**Kick-off: DWDM SFP optical transceiver**

Network operators want more links on the fibre they already own. They need a pluggable transceiver on one fixed DWDM channel that fits ordinary SFP ports and can be changed with the host running.

**Optics and power**
- 1.25 Gb/s over 80 km of single-mode fibre, on a 100 GHz grid channel around 1531 nm.
- 3.3 V, at most 1.5 W, case 0 to 70 °C.

**Host interface (SFP standard)**
- Cage inside 14.0 × 8.95 mm. Module section 13.55 × 8.55 mm, 47.5 mm from stop to rear, open underneath for the last 10.4 mm, 11.9 mm wide.
- Card edge 9.2 × 1.0 mm, 2.25 mm above the underside, ending 3.2 mm inside the rear.
- Triangular latch post for the cage's tongue: face 2.45 to 2.65 mm behind the stop, 0.4 to 0.75 mm high.
- Ganged cages repeat every 14.25 mm. Neighbours must not touch.
- The front may rise 2.1 mm above the section and drop 1.9 mm below it.

**Fibre interface:** duplex LC, ports 4.69 mm square at the bottom, 6.25 mm apart, fibre stub 9.9 mm behind the catch.

**Use**
- At most 15 mm in front of the cage with the dust plug in, because cabinet doors close on the cables.
- Latch holds a 90 N pull.
- Released from the front without tools, at most 10 N at the finger, and never with a fibre connected.
- 100 insertions.
- FCC class B with every port filled.

**Volume and cost:** 100,000 a year over all channels. Mechanical parts under 3 dollars a set, without optics and electronics.

**Means:** we have surface-mount assembly, optical test and a clean bench. Regular suppliers cover machining, metal injection moulding, plastics and rubber, wire forming, stamping, deep drawing, casting in light and heavy alloys, plating, laser cutting, circuit boards and packaged optics.

---

Sizes are in mm. x runs rearward from the cage stop, z up from the module's underside, y from the centre.

**1. What the brief forces**

- *Wavelength.* At 1531 nm, 100 GHz is λ²Δf/c = 0.78 nm. A laser drifts about 0.1 nm per degree, so 70 degrees of case temperature would move it 7 nm, or nine channels. The laser needs a cooler, and the cooler needs a heat path.
- *Reach.* 80 km at about 0.25 dB/km loses 20 dB before connectors and ageing. I choose an avalanche receiver over a plain photodiode for that margin.
- *Latch.* The worst mechanical load is 90 N on the post. Each LC ferrule also pushes its receptacle back with about 5 N, which must not reach the solder.

**2. Ports run into the cage, with the latch beneath**

An LC port here is 13.35 deep from lip to bottom. Wholly in front of the cage, with a 3.5 plug grip, it would stick out 16.85 and miss the 15 limit. I let the ports run 4.1 into the cage, so the nose is 9.25 long.

The latch post must then work under the ports, where 2.2 is available: cover and gap 0.145, latch arm 0.775, lift 0.83, port floor 0.45. That stack sets the thinnest web in the body.

**3. One cast body**

A milled body at even 5 minutes each takes 8,300 machine hours a year, and the deep square ports need another operation. That cannot suit a 3 dollar set. A folded sheet shell is cheap but has no solid metal for port bores or latch bearings.

Zinc die casting makes ports, bulkhead, pivots, ledges and screw boss in one shot, and fills the 0.45 web more readily than aluminium. The roof is 1.0 thick, or 0.65 over the laser. Nickel plating protects it and keeps it conductive.

**4. A post that retracts**

A latch arm cast in one with the body would have to bend 0.65 over 6.55. At 0.775 thick its strain is 1.5 × 0.775 × 0.65 / 6.55² = 1.8%, several times what zinc takes before it yields. A separate rocker turns instead.

- Its axles, Ø1.2 at x −4, lie level with the post's tip. The tongue bears above that level, so a pull turns the post further out.
- With the load at half the post's height, the 6.2 × 0.775 arm, thinned a little by draft, sees 90 × 0.86 N·mm of bending plus tension, about 160 MPa.
- The axle roots are worse: 45 N × 0.67 on Ø1.2 gives about 175 MPa. Common zinc die-casting alloy yields near 220 MPa.
- A bowed leaf, 0.06 thick, returns the post.

**5. A bail that releases, locks and pulls**

A push button would need its own space beside the ports and gives nothing to pull on. A bail folds round the nose and becomes the handle.

- Its lower bar is cranked up into a fork on the rocker. Shut, it sits 0.05 under the upper jaw and keeps the post from retracting fully.
- Opening, it runs idle for about 50 degrees, then presses the lower jaw down 0.45. By 90 degrees the post has risen 0.76, more than its 0.65 height. But 0.05 of play in the bail's eyes and 0.07 of error in their place can cut that to (0.45 − 0.05 − 0.07) × 6.55 / 3.85 = 0.56, which is too little.
- The lower jaw is bevelled underneath, from 0.7 thick to 0.4 at its tip. Left at 0.7, it would hang about 2.1 below the section with the bail open, 0.2 past the limit. Bevelled, it reaches 1.83, or 1.86 if the bail's eyes sit 0.07 off and the rocker turns 8 degrees.
- The jaw's root is still 0.63 thick and 3.4 wide. The bail first touches 1.3 ahead of it, where 20 N would give 6 × 20 × 1.3 / (3.4 × 0.63²) = 116 MPa, about half of yield. The return spring, even pressed flat, pushes with only about 2 N.
- The idle travel matters: an LC plug in a port should stop the bail at about 40 degrees, before the post moves.
- A dimple in the top bar clicks into the nose.

The bail is 0.46 stainless 304 strip, ordered cold-rolled so that it springs over the pins. Pin ends are 14.0 apart, which leaves 0.25 to the neighbour when both are centred.

**6. Holding the optics without loading the solder**

Glue would need a fixture and a cure for every unit. I use a zinc clamp that rises behind both receptacle flanges and wedges against a key in the body, crushing a small rib by 0.05. Ferrule force goes flange, clamp, key.

The clamp also carries a bed under the laser. Pads 1.0 thick are squeezed to 0.75 above and below it, so their forces balance. At 3 W/mK, one 6.8 × 4.5 pad has 0.00075 / (3 × 30.6×10⁻⁶) = 8 K/W. For about 0.6 W of laser and cooler heat that is 5 K through the upper pad alone.

**7. Closing the gap to the cage**

A full sleeve would put another layer between the roof and the cage. I use a U-shaped cover from below and a short strip over the top collar.

- The cover has five fingers on each side and four underneath; the strip has eight. Side fingers span 14.2 in the 14.0 cage. Top and bottom fingers span 9.2 in 8.95.
- A flap on the cover and a wall in the body close on the card to 0.2.
- Both pieces snap on, which saves screws.

**8. How each piece is made**

- *Body:* hot-chamber zinc casting, tapped, nickel plated. Slides form the ports, axle slots, pins and lugs. Port draft is only 0.1 degree, so the bore runs from 4.75 at the mouth to 4.70 at the bottom before plating.
- *Rocker and clamp:* zinc die castings, nickel plated, with draft and simple partings.
- *Cover, finger strip, return spring:* 301 spring strip of 0.12, 0.10 and 0.06, from progressive dies. Bend radii on cover and strip are at least four thicknesses.
- *Bail:* progressive die, then tumbled for the finger.
- *Board:* six-layer FR-4, 1.0 thick, bevelled card edge.
- *Pads:* filled silicone, die cut. *Dust plug:* moulded EPDM.
- *Bought:* cooled laser and avalanche receiver, each with LC receptacle and flex tail, and one M1.6 × 4 screw.

**9. Order of assembly**

1. Solder both flex tails to the board.
2. Lay the body on its roof and stick in the upper pad.
3. Slide the barrels into the bulkhead with the board tilted about 3 degrees, then swing it down on to pad and ledges.
4. Stick the second pad to the clamp, push the clamp home and fit the screw.
5. Place the return spring on its peg and slide the rocker in from the front.
6. Spring the bail over its pins 15 degrees ajar. Shut, it keeps the rocker in.
7. Snap on the finger strip, then the cover.
8. Calibrate, test and fit the dust plug.

**10. Check against the brief**

The model that follows still has the old detent, cam, jaw and front widths. Their changes, given in the table and below it, must be in it before release, as they mend missed targets.

| Target | Verdict |
|---|---|
| Section, length, rear opening | Met: 13.55 × 8.55, 47.5; 10.4 long, 11.9 wide |
| Card edge | Met: 9.2 × 1.0, at 2.25, 3.2 inside |
| Latch post | Met: face at 2.55 (2.45 to 2.65), height 0.65 (0.4 to 0.75) |
| Ganged pitch 14.25 | Met only with each module centred by its fingers: 14.0 over the pins. Missed if two are pushed together, as each can shift (14.0 − 13.55) / 2 = 0.225: pins, bail and nose must get narrower, or stiffer fingers keep them apart |
| Front height, 2.1 up and 1.9 down | Met: 1.41 above and 1.85 below with the bail shut, 1.92 above as it swings. With it open, the latch fork drops to 1.83 below |
| In front of cage, 15 | Met: 12.75 with plug |
| LC ports | Met: 6.25 apart, about 4.69 at the bottom once plated, stub at 9.9 |
| 90 N pull | To be tested: about 175 MPa at the axle roots |
| Release without tools | Missed on some units: the bail may lift the post only 0.56 of its 0.65. Cam and jaw must be redrawn to lift more, with the fork still inside the 1.9 drop |
| Finger force 10 N | Missed on some units: estimated 9 N, but the detent's spread can take it past 10. To be tested |
| No release with fibre in | To be tested with real plugs |
| 100 insertions | To be tested |
| Change with the host running | Not shown: the board layout must make ground touch first and limit the inrush, then be tried in a live host |
| 1.5 W at 3.3 V | To be tested: budget 1.3 W |
| 80 km at 1.25 Gb/s, channel, 0 to 70 °C | To be tested |
| FCC class B | To be tested |
| 3 dollars a set | Not costed; served by casting, strip parts and snap fits. Suppliers' prices must be added up before release |

**Trade-offs, and misses to mend**

- The dimple springs the top bar by only 0.1 to 0.2, depending on how round its tip comes out, while the bail's eyes may sit 0.07 off. Finger force can therefore pass 10 N on some units. The dimple must get a softer spring than the whole top bar, worked out to stay under 10 N at the full 0.2 + 0.07 = 0.27 and still hold the bail shut at the least, 0.1 − 0.07 = 0.03; what is left of the bar must still carry the pull on the handle.

- Axle play of 0.15 and the play in the bail's eyes let the locked post retreat by up to about 0.5. The lock is a backstop; axle height and spring do the main work. Only about 0.15 of the post would then still engage, so this stays open: the axle slots and eyes must get tighter, unless the spring's force is worked out to keep the post out.
- The 0.45 port floor needs close control of the casting.

design.py (build123d, millimetres) builds the pieces and their assembly, and ends with product, the parts list, where each made piece names the folder of its shop programs. Its other words: bodies: what moves as one, the first standing still; joins: how the copies of a body hold; joints: a tree, each at 0 in the pose drawn; after: joints that move first; holds_by: the pair that keeps a setting, or hand, or load; loose: taken away before the rest moves; flexible: thin and springy; stops: copies that meet at the end of a range; followers: pushed along until they touch; springs: their two ends; order: each copy with the way it comes from, and how far; show: about six seconds of the product at work; stands: false if it is held, hung or bolted down; mounted: what a wall, door or bench holds; pushed: stays until it is moved on; part_of: the larger machine; yearly: how many are made in a year; spec: the ratings, loads, sizes and flows of such a product; turn: leaves its place by turning; tools: tool points with their payload; tolerances: datums, sizes and fits that matter, by piece.

FILE: design.py
"""DWDM SFP optical transceiver. x runs from the cage stop to the rear, z up from the underside in the cage."""
from math import radians, tan

from build123d import *


# Shell, to SFF-8432
WIDTH, HEIGHT, LENGTH = 13.55, 8.55, 47.5
EDGE_R, SEAM, PLAY, SLACK = 0.3, 0.15, 0.025, 0.1
ROOF_END, TOP_BEVEL, LOW_BEVEL = 45.2, (1.9, 1.1), (2.5, 1.7)
BAY_X, BAY_W = 37.1, 11.85  # draft makes it 11.9 where the host's connector enters
ROOM_W, NECK_W, ROOF_Z, RIM_Z = 11.5, 10.9, 7.55, 0.6
LEDGE_X, LEDGE_Y, BOSS_D, PAD_SEAT, REAR_WALL_T, CARD_GAP = 23, 5.2, 3.4, 0.35, 0.8, 0.2
DRAFT, FINE_DRAFT = 1, 0.5

# Nose
NOSE_W, NOSE_L, NOSE_TOP, NOSE_DROP, FOOT_R = 13.8, 9.25, 9.35, 1.85, 1
CHEEK_W, CHEEK_T, FOOT_X, BROW_X = 12.6, 1.5, -5.5, -6.9
FRONT_KNEE, FRONT_R, REAR_KNEE, REAR_R = 4.8, 5.6, 3.2, 16
CHANNEL_W, CHANNEL_Z, CHANNEL_END, LIFT_X, LIFT_Z = 6.4, 1.55, 5.25, 0.7, 1.75  # for the rocker

# Duplex LC port, to IEC 61754-20: 4.69 square at the bottom once plated
PORT_PITCH, AXIS_Z, MOUTH, PORT_DRAFT = 6.25, 4.55, 4.75, 0.1
CATCH_X, WINDOW_END, WINDOW_W = -4.6, -0.8, 4.95
LIP_GAP, LIP_Z, EAR_Z, LEVER_W, LATCH_Z = 3.4, 7.55, 8.55, 2.7, 7.85
PORT_END, STUB_X = CATCH_X + 8.7, CATCH_X + 9.9
WALL_X = CHANNEL_END + 0.6  # the bulkhead shuts both ports and the rocker's channel

# Cover and finger strip
COVER_T, STRIP_T, SPRING_R, FLAP_R = 0.12, 0.1, 4, 6  # bend radii in thicknesses; the flap's bend lies along the grain
COLLAR_END, COVER_END, COVER_TOP, FLOOR_END, SKIRT_Z = 6.95, 38.75, 7.35, 35.8, 0.4
ROOT_X, CREST_X, TIP_X, CREST_H, TIP_H, TIP_R = 4.65, 2, 0.55, 0.33, 0.16, 0.3
GROOVE_L, GROOVE_DEEP, TOP_GROOVE = 1.8, 0.35, 0.15  # room for the fingers' tips in the cage
SLOT, SIDE_PITCH, SIDE_Z, TOP_PITCH = 0.35, 1.68, 4.35, 1.57
PANEL_X, PANEL_Z, PANEL_L, PANEL_H, PANEL_R, PANEL_DEEP = 21.8, 3.75, 22.5, 4.6, 0.3, 0.1
CATCHES, CATCH_W, CATCH_SILL, BARB_W, BARB_ROOT, BARB_END = (7.85, 36.1), 1.7, 4.95, 1.3, 6.85, 5.85
CATCH_TOP, CATCH_Z, BARB_IN, SLIT = 6.15, BARB_END - SEAM, 0.35, 0.01  # the rear barb's dent ends short of the wall's edge
LEG_END, LEG_BARB_W, LEG_BARB_ROOT, LEG_BARB_END = 5.3, 0.9, 6, 7
APRON_W, APRON_X, FLOOR_PITCH, FLAP_W = 7, 0.3, 1.3, 11.4  # floor under the rocker, floor fingers, rear flap
SEAT_Y, SEAT_Z = WIDTH / 2 - COVER_T - PLAY, COVER_T + PLAY
STRIP_W = WIDTH - 2 * COVER_T
LEG_X = (ROOT_X + COLLAR_END) / 2

# Bail
BAIL_T, BAIL_TOP, BAIL_LOW = 0.46, 9.96, -1.1
BAIL_SWING = 94  # the heel touches at 90, and the eyes' play gives the rest
PIVOT_X, PIVOT_Z, PIN_D, PIN_SPAN, EYE_D, RELIEF_W, RELIEF_L = -7.7, 0.25, 1.4, 14, 1.5, 0.8, 1.05
BAIL_FRONT, BAIL_REAR, BAR_FRONT, BAR_REAR = -9.15, FOOT_X - SEAM, -7, -4.5
HEEL_X, HEEL_Y = PIVOT_X + CHANNEL_Z - PIVOT_Z, 3.3  # meets the nose when the bail is open
CAM_X, CAM_Z, CRANK_Y, CAM_GAP = PIVOT_X - 0.15, PIVOT_Z + 0.15, (2.1, 2.85), 0.3  # the lower bar's cranked middle
TAB_W, TAB_R, DIMPLE_D, DIMPLE_H = 3, 0.5, 0.5, 0.47
DETENT_D, DETENT_DEEP = 2, DIMPLE_H - SLACK
DIMPLE_X = (BAR_FRONT + BAR_REAR) / 2

# Latch rocker; post to SFF-8432. The axle is as low as the post's tip, so a pull holds the post out
POST_X, POST_L, POST_W, POST_H, POST_LAND, POST_TIP = 2.55, 2.6, 2.6, 0.65, 0.6, 0.7
ROCKER_W, AXLE_X, AXLE_Z, AXLE_D, AXLE_L, AXLE_PLAY, TILT = CHANNEL_W - 2 * SLACK, -4, -POST_H, 1.2, 8.6, 0.15, 7.3
ARM_Z, ARM_TOP, HUB_Z, JAW_Z, LOCK_Z = SEAT_Z, 0.92, -1.45, -0.75, CAM_Z + BAIL_T + 0.05
FORK_W, FORK_END, ARM_END = 3.4, -6, POST_X + POST_LAND
JAW_BEVEL = (2, 0.3)  # keeps the fork within the drop allowed in front when the bail is open

# Return spring
LEAF_T, LEAF_W, LEAF_R, LEAF_FRONT, LEAF_CROWN, LEAF_REAR = 0.06, 5.8, 0.6, -6.7, -2.1, 0.3
PEG_X, PEG_D, PEG_H = -5.7, 1, 0.5

BARREL_D, BARREL_PLAY, FERRULE_D, FLANGE_D, NECK_D = 2.92, 0.12, 1.25, 4, 3
BARREL_X, FLANGE_END, CAN_X = STUB_X - 4, WALL_X + 0.6, 9.9
LASER_L, LASER_W, LASER_H, CAN_D, CAN_L = 7.4, 5.1, 5.2, 5, 3
TOSA_LEADS = [0.55 * (k - 3.5) for k in range(8)]
ROSA_LEADS = [0.7 * (k - 2.5) for k in range(6)]
FLEX_W, FLEX_T, FLEX_R, FLEX_Z, LAND_W, LAND_L = 4.3, 0.1, 0.5, 0.9, 0.38, 1.1
PAD_T, PAD_X = 1, CAN_X + LASER_L / 2
PAD_GAP = ROOF_Z + PAD_SEAT - AXIS_Z - LASER_H / 2

# Optics clamp and the body's key behind it; sizes along x at the optical axis
CLAMP_T, CLAMP_TOP, BED_Z, RIB_H, CRUSH = 1.1, AXIS_Z + 1.3, AXIS_Z - LASER_H / 2 - PAD_GAP, 0.15, 0.05
KEY_X, KEY_END, KEY_W, KEY_Z = FLANGE_END + CLAMP_T + RIB_H - CRUSH, CAN_X - 0.2, 2, AXIS_Z - 0.6

# Board; card edge to INF-8074
BOARD_T, BOARD_Z, BOARD_W, CARD_W, CARD_X, CARD_BEVEL = 1, 2.25, 11.3, 9.2, LENGTH - 3.2, 0.3
TOSA_EDGE, ROSA_EDGE, CORNER_R, LAND_IN = 17.8, 14.1, 0.5, 1
SCREW_X, SCREW_D, SCREW_L, SCREW_HOLE, TAP_D, TAP_DEEP, DRILL_DEEP = 34.6, 1.6, 4, 1.8, 1.25, 3.6, 4.2
BOARD_TOP = BOARD_Z + BOARD_T

# Dust plug
GRIP_L, GRIP_W, GRIP_H, GRIP_Z = 3.5, 13.5, 7.2, 4.35
PRONG, PRONG_L, RIB_D, RIB_SPAN, CORE_D, CORE_L = 4.45, 12.3, 1, 4.9, 2.7, 4.8

# Middle lines of the bent strips
COVER_LINE = [(-WIDTH / 2 + COVER_T / 2, HEIGHT - STRIP_T), (-WIDTH / 2 + COVER_T / 2, COVER_T / 2),
              (WIDTH / 2 - COVER_T / 2, COVER_T / 2), (WIDTH / 2 - COVER_T / 2, HEIGHT - STRIP_T)]
STRIP_LINE = [(-STRIP_W / 2 + STRIP_T / 2, LEG_END), (-STRIP_W / 2 + STRIP_T / 2, HEIGHT - STRIP_T / 2),
              (STRIP_W / 2 - STRIP_T / 2, HEIGHT - STRIP_T / 2), (STRIP_W / 2 - STRIP_T / 2, LEG_END)]
FINGER_LINE = [(ROOT_X, 0), (ROOT_X - 0.2, 0), (CREST_X, CREST_H), (TIP_X, TIP_H)]
FLAP_LINE = [(FLOOR_END, COVER_T / 2), (BAY_X - COVER_T / 2, COVER_T / 2), (BAY_X - COVER_T / 2, BOARD_Z - CARD_GAP)]
LEAF_LINE = [(LEAF_REAR, CHANNEL_Z - LEAF_T / 2), (LEAF_CROWN, ARM_TOP + LEAF_T / 2), (LEAF_FRONT, CHANNEL_Z - LEAF_T / 2)]
BAIL_HALF = [((NOSE_W - BAIL_T) / 2, BAIL_TOP - BAIL_T / 2), ((NOSE_W - BAIL_T) / 2, BAIL_LOW + BAIL_T / 2),
             (CRANK_Y[1], BAIL_LOW + BAIL_T / 2), (CRANK_Y[0], CAM_Z + BAIL_T / 2), (CAM_GAP / 2, CAM_Z + BAIL_T / 2)]
TAB_LINE = [(BAR_FRONT, BAIL_TOP - BAIL_T / 2), (BAR_FRONT - 0.45, BAIL_TOP - BAIL_T / 2), (BAR_FRONT - 1.05, BAIL_TOP - 1.2)]

# Fingers, each from edge to edge across its wall
SIDE_FINGERS = [(SIDE_Z + (k - 2.5) * SIDE_PITCH + SLOT / 2, SIDE_Z + (k - 1.5) * SIDE_PITCH - SLOT / 2) for k in range(5)]
SIDE_FINGERS[0] = ((SPRING_R + 1) * COVER_T + 0.05, SIDE_FINGERS[0][1])  # clear of the floor's bend
SIDE_FINGERS[4] = (SIDE_FINGERS[4][0], HEIGHT - STRIP_T)
TOP_FINGERS = [((k - 4) * TOP_PITCH + SLOT / 2, (k - 3) * TOP_PITCH - SLOT / 2) for k in range(8)]
FLOOR_FINGERS = [(APRON_W / 2 + k * FLOOR_PITCH + SLOT, APRON_W / 2 + (k + 1) * FLOOR_PITCH) for k in range(2)]

SIDES = (1, -1)
PORTS = (PORT_PITCH / 2, -PORT_PITCH / 2)  # transmit, receive


def span(u0, u1, v0, v1, r=0, mode=Mode.ADD):
    """A rectangle from edge to edge in the open sketch."""
    with Locations(((u0 + u1) / 2, (v0 + v1) / 2)):
        if r:
            RectangleRounded(abs(u1 - u0), abs(v1 - v0), r, mode=mode)
        else:
            Rectangle(abs(u1 - u0), abs(v1 - v0), mode=mode)


def bent(line, thick, radius):
    """The section of a strip that is bent along a middle line."""
    with BuildSketch() as section:
        with BuildLine():
            FilletPolyline(*line, radius=radius + thick / 2)
        trace(line_width=thick)
    return section.sketch


def finger(edges, thick):
    """A spring finger on the middle plane of its wall, crest toward +z."""
    with BuildPart() as leaf:
        with BuildSketch(Plane.XZ.offset(-max(edges))):
            add(bent(FINGER_LINE, thick, SPRING_R * thick))
        extrude(amount=max(edges) - min(edges))
        fillet(leaf.edges().filter_by(lambda e: abs(e.length - thick) < 1e-4).sort_by(Axis.X)[:2], TIP_R)
    return leaf.part


def barb_line(root, end):
    """A barb's middle line: how far it stands in from its wall, and its height."""
    return [(0, root), (0, root + 0.2 * (end - root)), (BARB_IN, end)]


def barb(x, y, root, end, width, thick):
    """A tab that is lanced from the wall at y and bent inward."""
    with BuildPart() as tab:
        with BuildSketch(Plane.YZ.offset(x)):
            add(bent([(y - inward * y / abs(y), z) for inward, z in barb_line(root, end)], thick, SPRING_R * thick))
        extrude(amount=width / 2, both=True)
    return tab.part


def pad_form(plane, length, width, radius, height):
    """An emboss with walls at 45 degrees, standing on a plane; the sizes are those of its top."""
    with BuildPart() as form:
        with BuildSketch(plane):
            RectangleRounded(length + 2 * height, width + 2 * height, radius + height)
        with BuildSketch(plane.offset(height)):
            RectangleRounded(length, width, radius)
        loft()
    return form.part


def leaning(x, z):
    """Where a drafted face that passes x at the optical axis lies at the height z."""
    return x + (AXIS_Z - z) * tan(radians(DRAFT))

def make_body():
    with BuildPart() as body:
        # grooved collar under the fingers, waist under the cover, bevelled tail
        half, top, radius = SEAT_Y - STRIP_T, HEIGHT - STRIP_T - PLAY, SPRING_R * COVER_T
        with BuildSketch(Plane.YZ):
            span(GROOVE_DEEP - half, half - GROOVE_DEEP, SEAT_Z + GROOVE_DEEP, top - TOP_GROOVE, radius)
        extrude(amount=GROOVE_L)
        with BuildSketch(Plane.YZ.offset(GROOVE_L)):
            span(-half, half, SEAT_Z, top, radius)
        extrude(amount=COLLAR_END + SEAM - GROOVE_L)
        with BuildSketch(Plane.YZ.offset(COLLAR_END + SEAM)):
            span(-WIDTH / 2, WIDTH / 2, 0, HEIGHT, EDGE_R)
        extrude(amount=LENGTH - COLLAR_END - SEAM)
        with BuildSketch(Plane.YZ.offset(COLLAR_END + SEAM)):
            span(-WIDTH, WIDTH, -1, COVER_TOP + SEAM / 2)
            span(-SEAT_Y, SEAT_Y, SEAT_Z, HEIGHT, radius, mode=Mode.SUBTRACT)
        extrude(amount=COVER_END - COLLAR_END + SEAM / 2, mode=Mode.SUBTRACT)
        with BuildSketch(Plane.XZ):
            span(FLOOR_END, COVER_END + SEAM, 0, RIM_Z)
            Polygon((LENGTH - TOP_BEVEL[0], HEIGHT), (LENGTH, HEIGHT - TOP_BEVEL[1]), (LENGTH, HEIGHT), align=None)
            Polygon((LENGTH - LOW_BEVEL[0], 0), (LENGTH, 0), (LENGTH, LOW_BEVEL[1]), align=None)
        extrude(amount=WIDTH, both=True, mode=Mode.SUBTRACT)

        # nose with its swept front, and the recesses and pins for the bail
        with BuildSketch(Plane.YZ):
            span(-NOSE_W / 2, NOSE_W / 2, 0, NOSE_TOP, EDGE_R)
            span(-NOSE_W / 2, NOSE_W / 2, -NOSE_DROP, AXIS_Z, FOOT_R)
        extrude(amount=-NOSE_L)
        with BuildSketch(Plane.XZ):
            with BuildLine():
                RadiusArc((-NOSE_L, FRONT_KNEE), (BROW_X, NOSE_TOP), FRONT_R)
                Polyline((BROW_X, NOSE_TOP), (-NOSE_L, NOSE_TOP), (-NOSE_L, FRONT_KNEE))
            make_face()
            span(-NOSE_L, FOOT_X, -NOSE_DROP, CHANNEL_Z)
        extrude(amount=NOSE_W, both=True, mode=Mode.SUBTRACT)
        for side in SIDES:
            with BuildSketch(Plane.XZ.offset(side * CHEEK_W / 2)):
                with BuildLine():
                    RadiusArc((FOOT_X, REAR_KNEE), (BAR_REAR + SEAM, NOSE_TOP), REAR_R)
                    Polyline((BAR_REAR + SEAM, NOSE_TOP), (-NOSE_L, NOSE_TOP), (-NOSE_L, 0), (FOOT_X, 0), (FOOT_X, REAR_KNEE))
                make_face()
            extrude(amount=side, mode=Mode.SUBTRACT)
            with BuildSketch(Plane.XZ.offset(side * CHEEK_W / 2)):
                span(-NOSE_L, PIVOT_X + PIN_D / 2 - PLAY, PIVOT_Z, CHANNEL_Z)
            extrude(amount=-side * CHEEK_T)
            with BuildSketch(Plane.XZ.offset(side * PIN_SPAN / 2)):
                with Locations((PIVOT_X, PIVOT_Z)):
                    Circle(PIN_D / 2)
            extrude(amount=-side * (CHEEK_T + (PIN_SPAN - CHEEK_W) / 2))
            with BuildSketch(Plane.XY.offset(PIVOT_Z)):
                with Locations((PIVOT_X - PIN_D / 2, -side * PIN_SPAN / 2)):
                    Rectangle(0.7, 0.7, rotation=45)
            extrude(amount=PIN_D / 2, both=True, mode=Mode.SUBTRACT)
        with BuildSketch(Plane.YZ.offset(CATCH_X)):
            with Locations([(side * CHEEK_W / 2, NOSE_TOP) for side in SIDES]):
                Rectangle(EDGE_R, EDGE_R, rotation=45)
        extrude(amount=-NOSE_L, mode=Mode.SUBTRACT)
        with Locations((DIMPLE_X, 0, NOSE_TOP)):
            Cone(DIMPLE_D / 2, DETENT_D / 2, DETENT_DEEP, align=(Align.CENTER, Align.CENTER, Align.MAX), mode=Mode.SUBTRACT)

        # room for optics and board, with ledges, the clamp's key, the screw boss, the rear wall and the pad's seat
        roof = Plane.XY.offset(ROOF_Z)
        with BuildSketch(roof):
            span(CAN_X - 0.5, BAY_X + 1, -ROOM_W / 2, ROOM_W / 2, 0.4)
        extrude(amount=-HEIGHT, taper=-DRAFT, mode=Mode.SUBTRACT)
        with BuildSketch(roof):
            span(WALL_X, CAN_X + 1, -NECK_W / 2, NECK_W / 2, EDGE_R)
        extrude(amount=-HEIGHT, taper=-FINE_DRAFT, mode=Mode.SUBTRACT)
        with BuildSketch(Plane.YZ.offset(WALL_X)):  # an upright seat for the flanges
            span(-SEAT_Y + 0.4, SEAT_Y - 0.4, AXIS_Z - FLANGE_D / 2, ROOF_Z)
        extrude(amount=-SLACK)
        for side in SIDES:
            with BuildSketch(roof):
                span(LEDGE_X, BAY_X + 1, side * LEDGE_Y, side * (SEAT_Y - 0.2), 0.4)
            extrude(amount=BOARD_TOP - ROOF_Z, taper=DRAFT)
        with BuildSketch(roof):
            span(leaning(KEY_X, ROOF_Z), KEY_END, -KEY_W / 2, KEY_W / 2, 0.4)
        extrude(amount=KEY_Z - ROOF_Z, taper=DRAFT)
        for start, wide in ((BAY_X - REAR_WALL_T, 2 * SEAT_Y - 0.8), (SCREW_X, BOSS_D - 0.6)):
            with BuildSketch(roof):
                span(start, BAY_X + 1, -wide / 2, wide / 2)
            extrude(amount=BOARD_TOP + CARD_GAP - ROOF_Z, taper=DRAFT)
        with BuildSketch(roof):
            with Locations((SCREW_X, 0)):
                Circle(BOSS_D / 2)
        extrude(amount=BOARD_TOP - ROOF_Z, taper=DRAFT)
        with BuildSketch(roof):
            span(CAN_X, CAN_X + LASER_L, PORTS[0] - LASER_W / 2, PORTS[0] + LASER_W / 2, 0.5)
        extrude(amount=PAD_SEAT, taper=DRAFT, mode=Mode.SUBTRACT)
        with BuildSketch(roof):
            span(BAY_X, LENGTH + 1, -BAY_W / 2, BAY_W / 2, 0.4)
        extrude(amount=-HEIGHT, taper=-FINE_DRAFT, mode=Mode.SUBTRACT)
        with BuildSketch(roof):
            span(ROOF_END, LENGTH + 1, -BAY_W / 2, BAY_W / 2)
        extrude(amount=HEIGHT - ROOF_Z, mode=Mode.SUBTRACT)
        with Locations(Plane((SCREW_X, 0, BOARD_TOP), z_dir=(0, 0, -1))):
            Hole(SCREW_D / 2, TAP_DEEP)  # M1.6
            Hole(TAP_D / 2, DRILL_DEEP)

        # the rocker's channel, with the spring's peg; the axle slots open to the front, where the bail shuts the rocker in
        for start, end, wide, high in ((FOOT_X - 1, ARM_END + SEAM, CHANNEL_W, CHANNEL_Z), (LIFT_X, ARM_END + SEAM, CHANNEL_W, LIFT_Z),
                                       (POST_X, CHANNEL_END + PLAY, POST_W + 2 * SEAM, LIFT_Z)):
            with BuildSketch(Plane.XY.offset(-NOSE_DROP)):
                span(start, end, -wide / 2 - 0.05, wide / 2 + 0.05)
            extrude(amount=high + NOSE_DROP, taper=DRAFT, mode=Mode.SUBTRACT)
        with BuildSketch(Plane.XY.offset(CHANNEL_Z)):
            with Locations((PEG_X, 0)):
                Circle(PEG_D / 2)
        extrude(amount=-PEG_H, taper=5)
        with BuildSketch(Plane.XZ):
            span(FOOT_X - 1, AXLE_X + AXLE_D / 2, AXLE_Z - AXLE_D / 2, AXLE_Z + AXLE_D / 2 + AXLE_PLAY, AXLE_D / 2)
        extrude(amount=AXLE_L / 2 + SEAM, both=True, mode=Mode.SUBTRACT)

        # LC ports: plug bore, gap between the lips, channel for the ears, latch window
        front = Plane.YZ.offset(-NOSE_L)
        for y in PORTS:
            for wide, low, high, end, draft in ((MOUTH, AXIS_Z - MOUTH / 2, AXIS_Z + MOUTH / 2, PORT_END, PORT_DRAFT),
                                                (LIP_GAP, AXIS_Z, LATCH_Z, PORT_END, FINE_DRAFT), (MOUTH, LIP_Z, EAR_Z, WINDOW_END - 0.25, FINE_DRAFT)):
                with BuildSketch(front):
                    span(y - wide / 2, y + wide / 2, low, high)
                extrude(amount=end + NOSE_L, taper=draft, mode=Mode.SUBTRACT)
            with BuildSketch(Plane.XY.offset(NOSE_TOP)):
                span(CATCH_X, WINDOW_END, y - WINDOW_W / 2, y + WINDOW_W / 2, EDGE_R)
                span(-NOSE_L, CATCH_X + 1, y - LEVER_W / 2, y + LEVER_W / 2)
                span(-NOSE_L, BROW_X, y - WINDOW_W / 2, y + WINDOW_W / 2)
            extrude(amount=EAR_Z - SEAM - NOSE_TOP, mode=Mode.SUBTRACT)
            with Locations(Plane((PORT_END, y, AXIS_Z), z_dir=(-1, 0, 0))):
                Hole((BARREL_D + BARREL_PLAY) / 2, WALL_X - PORT_END + SLACK)
        with BuildSketch(front):
            span(-PORT_PITCH / 2, PORT_PITCH / 2, AXIS_Z - MOUTH / 2, HEIGHT + 2)
        extrude(amount=BROW_X + NOSE_L, taper=PORT_DRAFT, mode=Mode.SUBTRACT)

        # lugs and pockets for the barbs of cover and strip, and room for the cover's panels
        for side in SIDES:
            for x in CATCHES:
                with BuildSketch(Plane.YZ.offset(x)):
                    with BuildLine():
                        Polyline((side * SEAT_Y, CATCH_SILL + 0.1), (side * WIDTH / 2, BARB_END - 0.45), (side * WIDTH / 2, CATCH_Z),
                                 (side * SEAT_Y, CATCH_Z), close=True)
                    make_face()
                extrude(amount=BARB_W / 2, both=True)
            with BuildSketch(Plane.XZ.offset(side * (SEAT_Y - BARB_IN - 0.05))):
                for x in CATCHES:
                    span(x - BARB_W / 2 - SLACK, x + BARB_W / 2 + SLACK, CATCH_Z, BARB_ROOT)
            extrude(amount=side, mode=Mode.SUBTRACT)
            with BuildSketch(Plane.XZ.offset(side * (SEAT_Y - STRIP_T - BARB_IN - 0.05))):
                span(LEG_X - LEG_BARB_W / 2 - SLACK, LEG_X + LEG_BARB_W / 2 + SLACK, LEG_BARB_ROOT, LEG_BARB_END + SLACK)
            extrude(amount=side, mode=Mode.SUBTRACT)
            add(pad_form(Plane((PANEL_X, side * SEAT_Y, PANEL_Z), (1, 0, 0), (0, -side, 0)), PANEL_L + 0.2, PANEL_H + 0.2, PANEL_R, PANEL_DEEP), mode=Mode.SUBTRACT)
    return body.part


def post_outline(window=False):
    """The latch post seen from below, or its window in the cover."""
    front, more = (0.7, 2 * SEAM) if window else (0, 0)
    half = [(POST_X - front, POST_W / 2 + more), (ARM_END + more, POST_W / 2 + more), (POST_X + POST_L + more, POST_TIP / 2 + more)]
    return [(x, -y) for x, y in half] + half[::-1]


def make_cover():
    wall_y = (WIDTH - COVER_T) / 2
    with BuildPart() as cover:
        with BuildSketch(Plane.YZ.offset(ROOT_X)):
            add(bent(COVER_LINE, COVER_T, SPRING_R * COVER_T))
        extrude(amount=COVER_END - ROOT_X)

        # edges, slot roots and catch windows of the side walls
        with BuildSketch(Plane.XZ) as trim:
            span(COLLAR_END, LENGTH, COVER_TOP, HEIGHT)
            span(FLOOR_END, LENGTH, -1, SIDE_FINGERS[0][0])
            with Locations([(ROOT_X, high + SLOT / 2) for low, high in SIDE_FINGERS[:-1]]):
                Circle(SLOT / 2)
            for x in CATCHES:
                span(x - CATCH_W / 2, x + CATCH_W / 2, CATCH_SILL, CATCH_TOP, SEAM)
                span(x - BARB_W / 2 - SLIT, x + BARB_W / 2 + SLIT, BARB_END, BARB_ROOT)
        extrude(amount=WIDTH, both=True, mode=Mode.SUBTRACT)
        for side in SIDES:
            with BuildSketch(Plane.XZ.offset(side * wall_y)):
                span(FLOOR_END + SLOT, COVER_END, SKIRT_Z, RIM_Z + 1)
            extrude(amount=COVER_T / 2, both=True)
        fillet(cover.edges().filter_by(Axis.Y).group_by(Axis.X)[-1], EDGE_R)

        for side in SIDES:
            add([barb(x, side * wall_y, BARB_ROOT, BARB_END, BARB_W, COVER_T) for x in CATCHES])
            wall = Plane((0, side * wall_y, 0), (1, 0, 0), (0, side, 0))
            add([wall * finger((-side * low, -side * high), COVER_T) for low, high in SIDE_FINGERS])
            floor = Plane((0, 0, COVER_T / 2), (1, 0, 0), (0, 0, -1))
            add([floor * finger((side * low, side * high), COVER_T) for low, high in FLOOR_FINGERS])
            inside = Plane((PANEL_X, side * (WIDTH / 2 - COVER_T), PANEL_Z), (1, 0, 0), (0, -side, 0))
            add(pad_form(inside, PANEL_L, PANEL_H, PANEL_R, PANEL_DEEP))
            add(pad_form(inside.offset(-COVER_T), PANEL_L, PANEL_H, PANEL_R, PANEL_DEEP), mode=Mode.SUBTRACT)

        # apron that keeps the cage's tongue off the rocker's arm, and the flap that shuts the rear under the card
        with BuildSketch():
            span(APRON_X, ROOT_X + 1, -APRON_W / 2, APRON_W / 2, TIP_R)
        extrude(amount=COVER_T)
        with BuildSketch():
            with Locations([(ROOT_X, side * (low - SLOT / 2)) for side in SIDES for low, high in FLOOR_FINGERS]):
                Circle(SLOT / 2)
            Polygon(*post_outline(window=True), align=None)
        extrude(amount=COVER_T, mode=Mode.SUBTRACT)
        with BuildSketch(Plane.XZ):
            add(bent(FLAP_LINE, COVER_T, FLAP_R * COVER_T))
        extrude(amount=FLAP_W / 2, both=True)
    return cover.part


def make_finger_strip():
    with BuildPart() as strip:
        with BuildSketch(Plane.YZ.offset(ROOT_X)):
            add(bent(STRIP_LINE, STRIP_T, SPRING_R * STRIP_T))
        extrude(amount=COLLAR_END - ROOT_X)
        add([Pos(0, 0, HEIGHT - STRIP_T / 2) * finger(edges, STRIP_T) for edges in TOP_FINGERS])
        with BuildSketch(Plane.XY.offset(HEIGHT)):
            with Locations([(ROOT_X, high + SLOT / 2) for low, high in TOP_FINGERS[:-1]]):
                Circle(SLOT / 2)
        extrude(amount=-STRIP_T, mode=Mode.SUBTRACT)
        # a barb in each leg
        with BuildSketch(Plane.XZ):
            span(LEG_X - LEG_BARB_W / 2 - SLIT, LEG_X + LEG_BARB_W / 2 + SLIT, LEG_BARB_ROOT, LEG_BARB_END + 0.1)
        extrude(amount=WIDTH, both=True, mode=Mode.SUBTRACT)
        add([barb(LEG_X, side * (STRIP_W - STRIP_T) / 2, LEG_BARB_ROOT, LEG_BARB_END, LEG_BARB_W, STRIP_T) for side in SIDES])
    return strip.part


def bail_leg():
    """A leg of the bail seen from the side."""
    top, low = BAIL_TOP - BAIL_T, BAIL_LOW + BAIL_T
    with BuildSketch() as leg:
        with BuildLine():
            Polyline((BAIL_FRONT, FRONT_KNEE), (BAIL_FRONT, BAIL_LOW), (HEEL_X, BAIL_LOW), (HEEL_X, low))
            RadiusArc((HEEL_X, low), (BAIL_REAR, CHANNEL_Z), -3.4)
            Line((BAIL_REAR, CHANNEL_Z), (BAIL_REAR, REAR_KNEE))
            RadiusArc((BAIL_REAR, REAR_KNEE), (BAR_REAR, top), REAR_R)
            Polyline((BAR_REAR, top), (BAR_REAR, BAIL_TOP), (BAR_FRONT, BAIL_TOP), (BAR_FRONT, top))
            RadiusArc((BAIL_FRONT, FRONT_KNEE), (BAR_FRONT, top), FRONT_R)
        make_face()
    return leg.sketch


def make_bail():
    with BuildPart() as bail:
        with BuildSketch(Plane.YZ):
            add(bent([(-y, z) for y, z in BAIL_HALF[::-1]] + BAIL_HALF, BAIL_T, BAIL_T))
        extrude(amount=-NOSE_L)
        with BuildSketch(Plane.XZ):
            add(bail_leg())
        extrude(amount=NOSE_W, both=True, mode=Mode.INTERSECT)

        # eyes, with a relief through the bend under each
        with BuildSketch(Plane.XZ):
            with Locations((PIVOT_X, PIVOT_Z)):
                Circle(EYE_D / 2)
            span(PIVOT_X - RELIEF_W / 2, PIVOT_X + RELIEF_W / 2, BAIL_LOW, PIVOT_Z)
        eye = extrude(amount=RELIEF_L, mode=Mode.PRIVATE)
        with Locations((0, NOSE_W / 2, 0), (0, RELIEF_L - NOSE_W / 2, 0)):
            add(eye, mode=Mode.SUBTRACT)

        # the cranked middle of the lower bar is the cam
        with BuildSketch(Plane.XY.offset(BAIL_LOW)):
            span(CAM_X, FOOT_X, -HEEL_Y, HEEL_Y)
        extrude(amount=CHANNEL_Z - BAIL_LOW, mode=Mode.SUBTRACT)

        # finger tab and detent dimple
        with BuildSketch(Plane.XZ):
            add(bent(TAB_LINE, BAIL_T, BAIL_T))
        extrude(amount=TAB_W / 2, both=True)
        tip = bail.edges().filter_by(lambda e: abs(abs(e.center().Y) - TAB_W / 2) < 1e-4 and e.center().Z > AXIS_Z)
        fillet(tip.sort_by_distance((TAB_LINE[-1][0], 0, TAB_LINE[-1][1])).filter_by(lambda e: abs(e.length - BAIL_T) < 1e-4)[:2], TAB_R)
        for z, mode in ((BAIL_TOP - BAIL_T, Mode.ADD), (BAIL_TOP, Mode.SUBTRACT)):
            with Locations((DIMPLE_X, 0, z - DIMPLE_H / 2)):
                Cone(DIMPLE_D / 2, DIMPLE_D / 2 + DIMPLE_H, DIMPLE_H, mode=mode)
    return bail.part


def make_rocker():
    tip = POST_X + POST_L
    with BuildPart() as rocker:
        # The bail's cam works in the fork: shut, it locks the upper jaw and stops the rocker from the front; from 50 degrees it presses the lower jaw down.
        with BuildSketch(Plane.XZ):
            Polygon((BAIL_FRONT + SEAM, JAW_Z), (BAIL_FRONT + SEAM, HUB_Z + JAW_BEVEL[1]), (BAIL_FRONT + SEAM + JAW_BEVEL[0], HUB_Z), (AXLE_X + 1, HUB_Z), (-0.4, ARM_Z), (ARM_END, ARM_Z),
                    (ARM_END, ARM_TOP - 0.1), (POST_X, ARM_TOP), (LEAF_FRONT - 0.2, ARM_TOP), (LEAF_FRONT - 0.6, CHANNEL_Z),
                    (CAM_X - 0.6, CHANNEL_Z), (CAM_X - 0.6, LOCK_Z), (CAM_X + 0.05, LOCK_Z), (CAM_X + 0.4, CAM_Z), (CAM_X + 0.4, JAW_Z), align=None)
        extrude(amount=ROCKER_W / 2, both=True, taper=FINE_DRAFT)
        for side in SIDES:
            with BuildSketch(Plane.XZ.offset(side * FORK_W / 2)):
                span(-NOSE_L, FORK_END, -NOSE_DROP, AXIS_Z)
            extrude(amount=side * ROCKER_W, taper=-FINE_DRAFT, mode=Mode.SUBTRACT)
            with BuildSketch(Plane.XZ.offset(side * ROCKER_W / 2)):
                with Locations((AXLE_X, AXLE_Z)):
                    Circle(AXLE_D / 2)
            extrude(amount=side * (AXLE_L - ROCKER_W) / 2, taper=FINE_DRAFT)

        # triangular post: an upright face in front, a ramp behind
        with BuildSketch(Plane.XZ):
            Polygon((POST_X, -POST_H), (ARM_END, -POST_H), (tip, 0), (tip, ARM_TOP - 0.35), (POST_X, ARM_TOP - 0.05), align=None)
        post = extrude(amount=POST_W / 2, both=True, mode=Mode.PRIVATE)
        with BuildSketch():
            Polygon(*post_outline(), align=None)
        add(post & extrude(amount=ARM_TOP, both=True, mode=Mode.PRIVATE))
    return rocker.part

def make_return_spring():  # a bow between the ports' floor and the rocker's arm
    with BuildPart() as leaf:
        with BuildSketch(Plane.XZ):
            add(bent(LEAF_LINE, LEAF_T, LEAF_R))
        extrude(amount=LEAF_W / 2, both=True)
        with Locations((PEG_X, 0, CHANNEL_Z)):
            Hole(PEG_D / 2 + SLACK / 2)
    return leaf.part


def make_optics_clamp():
    half, back, crest = NECK_W / 2 - PLAY, FLANGE_END + CLAMP_T, KEY_X + CRUSH
    with BuildPart() as clamp:
        # a bed for the pad under the laser, and a yoke that bears on both flanges
        for end, top in ((CAN_X + LASER_L, BED_Z), (leaning(back, COVER_T), CLAMP_TOP)):
            with BuildSketch(Plane.XY.offset(COVER_T)):
                span(WALL_X - 1, end, -half, half, EDGE_R)
            extrude(amount=top - COVER_T, taper=DRAFT)
        split(bisect_by=Plane.YZ.offset(FLANGE_END))
        with BuildSketch(Plane.YZ.offset(FLANGE_END)):
            with Locations([(y, AXIS_Z) for y in PORTS]):
                Circle(NECK_D / 2 + PLAY)
                Trapezoid(NECK_D + 2 * PLAY, NECK_D, 92, align=(Align.CENTER, Align.MIN))
        extrude(amount=2 * CLAMP_T, mode=Mode.SUBTRACT)

        # the key crushes this rib, which drives the flanges against the bulkhead
        with BuildSketch(Plane.XZ):
            Polygon((back - 0.5, BED_Z - 0.5), (leaning(crest, BED_Z - 0.5), BED_Z - 0.5), (leaning(crest, AXIS_Z + 0.6), AXIS_Z + 0.6),
                    (leaning(back, CLAMP_TOP), CLAMP_TOP), (back - 0.5, CLAMP_TOP), align=None)
        extrude(amount=RIB_H + PLAY, both=True, taper=45)
    return clamp.part


def receptacle():
    """LC receptacle with sleeve, fibre stub, flange and neck."""
    with BuildPart() as barrel:
        with BuildSketch():
            Polygon((STUB_X, 0), (CAN_X, 0), (CAN_X, FLANGE_D / 2), (KEY_X + 0.2, FLANGE_D / 2), (KEY_X + 0.2, NECK_D / 2),
                    (FLANGE_END, NECK_D / 2), (FLANGE_END, FLANGE_D / 2), (WALL_X, FLANGE_D / 2), (WALL_X, BARREL_D / 2), (BARREL_X + 0.2, BARREL_D / 2),
                    (BARREL_X, BARREL_D / 2 - 0.2), (BARREL_X, FERRULE_D / 2 + 0.3), (BARREL_X + 0.3, FERRULE_D / 2), (STUB_X, FERRULE_D / 2), align=None)
        revolve(axis=Axis.X)
    return barrel.part


def make_tosa():
    with BuildPart() as tosa:
        add(receptacle())
        with BuildSketch(Plane.YZ.offset(CAN_X)):
            RectangleRounded(LASER_W, LASER_H, EDGE_R)
        extrude(amount=LASER_L)
    return tosa.part


def make_rosa():
    with BuildPart() as rosa:
        add(receptacle())
        with BuildSketch(Plane.YZ.offset(CAN_X)):
            Circle(CAN_D / 2)
        extrude(amount=CAN_L)
    return rosa.part


def flex_tail(back, edge):
    """The polyimide tail that comes on a subassembly, from its back to the lands at the board's edge."""
    land, middle = BOARD_TOP - AXIS_Z + FLEX_T / 2, (back + edge + LAND_IN) / 2
    with BuildPart() as tail:
        with BuildSketch(Plane.XZ):
            add(bent([(back, FLEX_Z), (middle, FLEX_Z), (middle, land), (edge + LAND_IN + LAND_L, land)], FLEX_T, FLEX_R))
        extrude(amount=FLEX_W / 2, both=True)
    return tail.part


def make_tosa_flex():
    return flex_tail(CAN_X + LASER_L, TOSA_EDGE)


def make_rosa_flex():
    return flex_tail(CAN_X + CAN_L, ROSA_EDGE)


def board_outline():
    """The board's edge, with the card's tongue at the rear."""
    with BuildSketch() as edge:
        span(TOSA_EDGE, BAY_X, -BOARD_W / 2, BOARD_W / 2)
        span(ROSA_EDGE, BAY_X, -BOARD_W / 2, 0)
        span(BAY_X, CARD_X, -CARD_W / 2, CARD_W / 2)
        fillet(edge.vertices().filter_by(lambda v: v.X < CARD_X - 1), CORNER_R)
    return edge.sketch


def make_board():
    with BuildPart() as board:
        with BuildSketch():
            add(board_outline())
            with Locations((SCREW_X, 0)):
                Circle(SCREW_HOLE / 2, mode=Mode.SUBTRACT)
        extrude(amount=BOARD_T)
        chamfer(board.edges().filter_by(Axis.Y).group_by(Axis.X)[-1], CARD_BEVEL)
    return board.part


def make_thermal_pad():  # drawn free; one over and one under the laser, each squeezed by a quarter
    with BuildPart() as pad:
        with BuildSketch():
            RectangleRounded(LASER_L - 0.6, LASER_W - 0.6, 0.5)
        extrude(amount=PAD_T)
    return pad.part


def make_screw():  # ISO 4762
    with BuildPart() as screw:
        Cylinder(1.5, SCREW_D, align=(Align.CENTER, Align.CENTER, Align.MIN))
        Cylinder(SCREW_D / 2, SCREW_L, align=(Align.CENTER, Align.CENTER, Align.MAX))
        with BuildSketch(Plane.XY.offset(SCREW_D)):
            RegularPolygon(0.75, 6, major_radius=False)
        extrude(amount=-0.7, mode=Mode.SUBTRACT)
    return screw.part


def make_dust_plug():
    with BuildPart() as plug:
        with BuildSketch(Plane.YZ):
            with Locations((0, GRIP_Z)):
                Rectangle(GRIP_W, GRIP_H)
        extrude(amount=-GRIP_L)
        fillet(plug.edges() - plug.edges().group_by(Axis.X)[-1], EDGE_R)

        # hollow prongs cap the optics' barrels, and their ribs grip the ports
        with BuildSketch(Plane.YZ):
            with Locations([(y, AXIS_Z) for y in PORTS]):
                RectangleRounded(PRONG, PRONG, 0.5)
                with GridLocations(RIB_SPAN - RIB_D, 0, 2, 1):
                    Circle(RIB_D / 2)
        extrude(amount=PRONG_L)
        chamfer(plug.edges().group_by(Axis.X)[-1], EDGE_R)
        with Locations([Plane((PRONG_L, y, AXIS_Z), z_dir=(1, 0, 0)) for y in PORTS]):
            Hole(CORE_D / 2, CORE_L)
    return plug.part


if __name__ == "__main__":
    home = Location((0, 0, NOSE_DROP))
    assembly = Compound(children=[
        home * make_body(),  # Body-1
        home * make_cover(),  # Cover-1
        home * make_finger_strip(),  # Finger strip-1
        home * make_bail(),  # Bail-1
        home * make_rocker(),  # Latch rocker-1
        home * make_return_spring(),  # Return spring-1
        home * make_optics_clamp(),  # Optics clamp-1
        home * Location((0, PORTS[0], AXIS_Z)) * make_tosa(),  # TOSA-1
        home * Location((0, PORTS[1], AXIS_Z)) * make_rosa(),  # ROSA-1
        home * Location((0, PORTS[0], AXIS_Z)) * make_tosa_flex(),  # TOSA flex-1
        home * Location((0, PORTS[1], AXIS_Z)) * make_rosa_flex(),  # ROSA flex-1
        home * Location((0, 0, BOARD_Z)) * make_board(),  # Board-1
        *[home * Location((PAD_X, PORTS[0], z)) * make_thermal_pad() for z in (ROOF_Z + PAD_SEAT - PAD_T, BED_Z)],  # Thermal pad
        home * Location((SCREW_X, 0, BOARD_Z), (180, 0, 0)) * make_screw(),  # Board screw-1
        home * Location((-NOSE_L, 0, 0)) * make_dust_plug(),  # Dust plug-1
    ])

PLUG_OUT = 24
ENGINE_TILT, ENGINE_SLIDE, BAIL_AJAR = 3.3, WALL_X - BARREL_X + 0.3, 15
TOSA_UNIT = "cooled DFB laser TOSA 1531.12 nm with LC receptacle and flex tail, 0.6 W"
ROSA_UNIT = "APD ROSA 1.25 Gb/s with LC receptacle and flex tail, 3.3 V 0.1 W"
product = {
    "name": "DWDM SFP optical transceiver",
    "yearly": 100000,
    "pieces": {
        "Body": {"folder": "body", "material": "zinc", "finish": "nickel"},
        "Cover": {"folder": "cover", "material": "stainless spring steel 301", "finish": "stainless steel", "flexible": True},
        "Finger strip": {"folder": "finger_strip", "material": "stainless spring steel 301", "finish": "stainless steel", "flexible": True},
        "Bail": {"folder": "bail", "material": "stainless steel 304", "finish": "stainless steel"},
        "Latch rocker": {"folder": "latch_rocker", "material": "zinc", "finish": "nickel"},
        "Return spring": {"folder": "return_spring", "material": "stainless spring steel 301", "finish": "stainless steel", "flexible": True},
        "Optics clamp": {"folder": "optics_clamp", "material": "zinc", "finish": "nickel"},
        "Board": {"folder": "board", "material": "FR4", "finish": "green plastic"},
        "Thermal pad": {"folder": "thermal_pad", "material": "silicone", "finish": "grey rubber"},  # ceramic-filled, 3 W/mK
        "Dust plug": {"folder": "dust_plug", "material": "rubber EPDM", "finish": "black rubber"},
        "TOSA": {"bought": TOSA_UNIT, "material": "stainless steel 304", "finish": "gold", "grams": 1.8},
        "ROSA": {"bought": ROSA_UNIT, "material": "stainless steel 304", "finish": "stainless steel", "grams": 0.9},
        "TOSA flex": {"bought": TOSA_UNIT, "material": "copper", "finish": "#c8781e plastic", "grams": 0.01, "flexible": True},  # copper on polyimide
        "ROSA flex": {"bought": ROSA_UNIT, "material": "copper", "finish": "#c8781e plastic", "grams": 0.01, "flexible": True},  # copper on polyimide
        "Board screw": {"bought": "ISO4762 M1.6x4"},
    },
    "bodies": {"module": ["Body-1"], "bail": ["Bail-1"], "rocker": ["Latch rocker-1"], "plug": ["Dust plug-1"]},
    "joins": [["Bail-1", "Body-1", "snap"],  # springs over its pins, then turns on them
              ["Thermal pad-1", "Body-1", "glue"], ["Thermal pad-2", "Optics clamp-1", "glue"],  # they stick by their own tack
              ["Cover-1", "Body-1", "snap"], ["Finger strip-1", "Body-1", "snap"],
              ["TOSA flex-1", "Board-1", "solder"], ["ROSA flex-1", "Board-1", "solder"]],
    "joints": [
        {"name": "plug", "type": "slide", "on": "module", "moves": "plug", "at": [-NOSE_L, 0, NOSE_DROP + AXIS_Z], "axis": [-1, 0, 0],
         "range": [0, PLUG_OUT], "loose": True},
        {"name": "bail", "type": "hinge", "on": "module", "moves": "bail", "at": [PIVOT_X, 0, NOSE_DROP + PIVOT_Z], "axis": [0, -1, 0],
         "range": [0, BAIL_SWING], "after": {"plug": PLUG_OUT}, "holds_by": ["Bail-1", "Body-1"]},  # the dimple catches in its seat
        {"name": "latch", "type": "hinge", "on": "module", "moves": "rocker", "at": [AXLE_X, 0, NOSE_DROP + AXLE_Z], "axis": [0, -1, 0],
         "range": [0, TILT]},
    ],
    "followers": [{"joint": "latch", "between": ["Latch rocker-1", "Bail-1"], "pushed": True}],
    "springs": [{"copy": "Return spring-1", "from": ["module", [LEAF_FRONT, 0, NOSE_DROP + CHANNEL_Z]], "to": ["rocker", [LEAF_CROWN, 0, NOSE_DROP + ARM_TOP]]}],
    "stops": [{"joint": "bail", "at": BAIL_SWING, "between": ["Bail-1", "Body-1"]}, {"joint": "latch", "at": 0, "between": ["Latch rocker-1", "Body-1"]},
              {"joint": "plug", "at": 0, "between": ["Dust plug-1", "Body-1"]}],
    "order": [
        {"put": ["Body-1"]},
        {"put": ["Thermal pad-1"], "from": [0, 0, -1], "travel": 12},
        {"group": "engine", "steps": [{"put": ["Board-1"]}, {"put": ["TOSA-1", "TOSA flex-1", "ROSA-1", "ROSA flex-1"], "from": [0, 0, 1], "travel": 8}]},
        # the barrels slide in tilted, with the laser clear of its pad; then the engine swings up and squeezes the pad squarely
        {"put": ["@engine"], "turn": {"at": [(PORT_END + WALL_X) / 2, 0, NOSE_DROP + AXIS_Z - FLANGE_D / 2], "axis": [0, 1, 0], "angle": ENGINE_TILT},
         "path": [[ENGINE_SLIDE, 0, -ENGINE_SLIDE * tan(radians(ENGINE_TILT))], [0, 0, -12]]},
        {"group": "clamp", "steps": [{"put": ["Optics clamp-1"]}, {"put": ["Thermal pad-2"], "from": [0, 0, 1], "travel": 8}]},
        {"put": ["@clamp"], "from": [0, 0, -1], "travel": 10},
        {"put": ["Board screw-1"], "from": [0, 0, -1], "travel": 10},
        {"put": ["Return spring-1"], "from": [0, 0, -1], "travel": 6},
        {"put": ["Latch rocker-1"], "from": [-1, 0, 0], "travel": 16},
        {"put": ["Bail-1"], "turn": {"at": [PIVOT_X, 0, NOSE_DROP + PIVOT_Z], "axis": [0, -1, 0], "angle": BAIL_AJAR},
         "from": [-1, 0, -tan(radians(BAIL_AJAR))], "travel": 8},
        {"put": ["Finger strip-1"], "from": [0, 0, 1], "travel": 6},
        {"put": ["Cover-1"], "from": [0, 0, -1], "travel": 12},
        {"put": ["Dust plug-1"], "from": [-1, 0, 0], "travel": 14},
    ],
    "show": [{"move": {"plug": PLUG_OUT}, "seconds": 1.3}, {"move": {"bail": BAIL_SWING}, "seconds": 1.8},
             {"move": {"bail": 0}, "seconds": 1.6}, {"move": {"plug": 0}, "seconds": 1.3}],
    "tolerances": {"Bail": {  # the eyes' distance from the dimple sets the detent's bite
        "datums": [[DIMPLE_X, 0, BAIL_TOP - BAIL_T - DIMPLE_H], [BAIL_FRONT, (NOSE_W - BAIL_T) / 2, REAR_KNEE], [PIVOT_X, NOSE_W / 2 - BAIL_T, AXIS_Z]],
        "features": [{"at": [PIVOT_X, side * (NOSE_W - BAIL_T) / 2, PIVOT_Z], "d": EYE_D, "position": 0.14} for side in SIDES]}},
    "stands": False, "mounted": ["Body-1"], "part_of": "network switch",
    "spec": {
        "size": [LENGTH + NOSE_L + GRIP_L, WIDTH + 2 * CREST_H, BAIL_TOP + NOSE_DROP], "grams": 21, "volts": 3.3, "watts": 1.3,
        "mates": [["Body-1", "SFP module"], ["Body-1", "LC adapter"]],
        "swap": {"pull": [-1, 0, 0], "grip": "Bail-1", "release": "bail", "tools": False},
        "loads": [{"on": "Latch rocker-1", "newtons": 90, "way": [1, 0, 0], "at": [POST_X, 0, NOSE_DROP - POST_H / 2]}],
    },
}
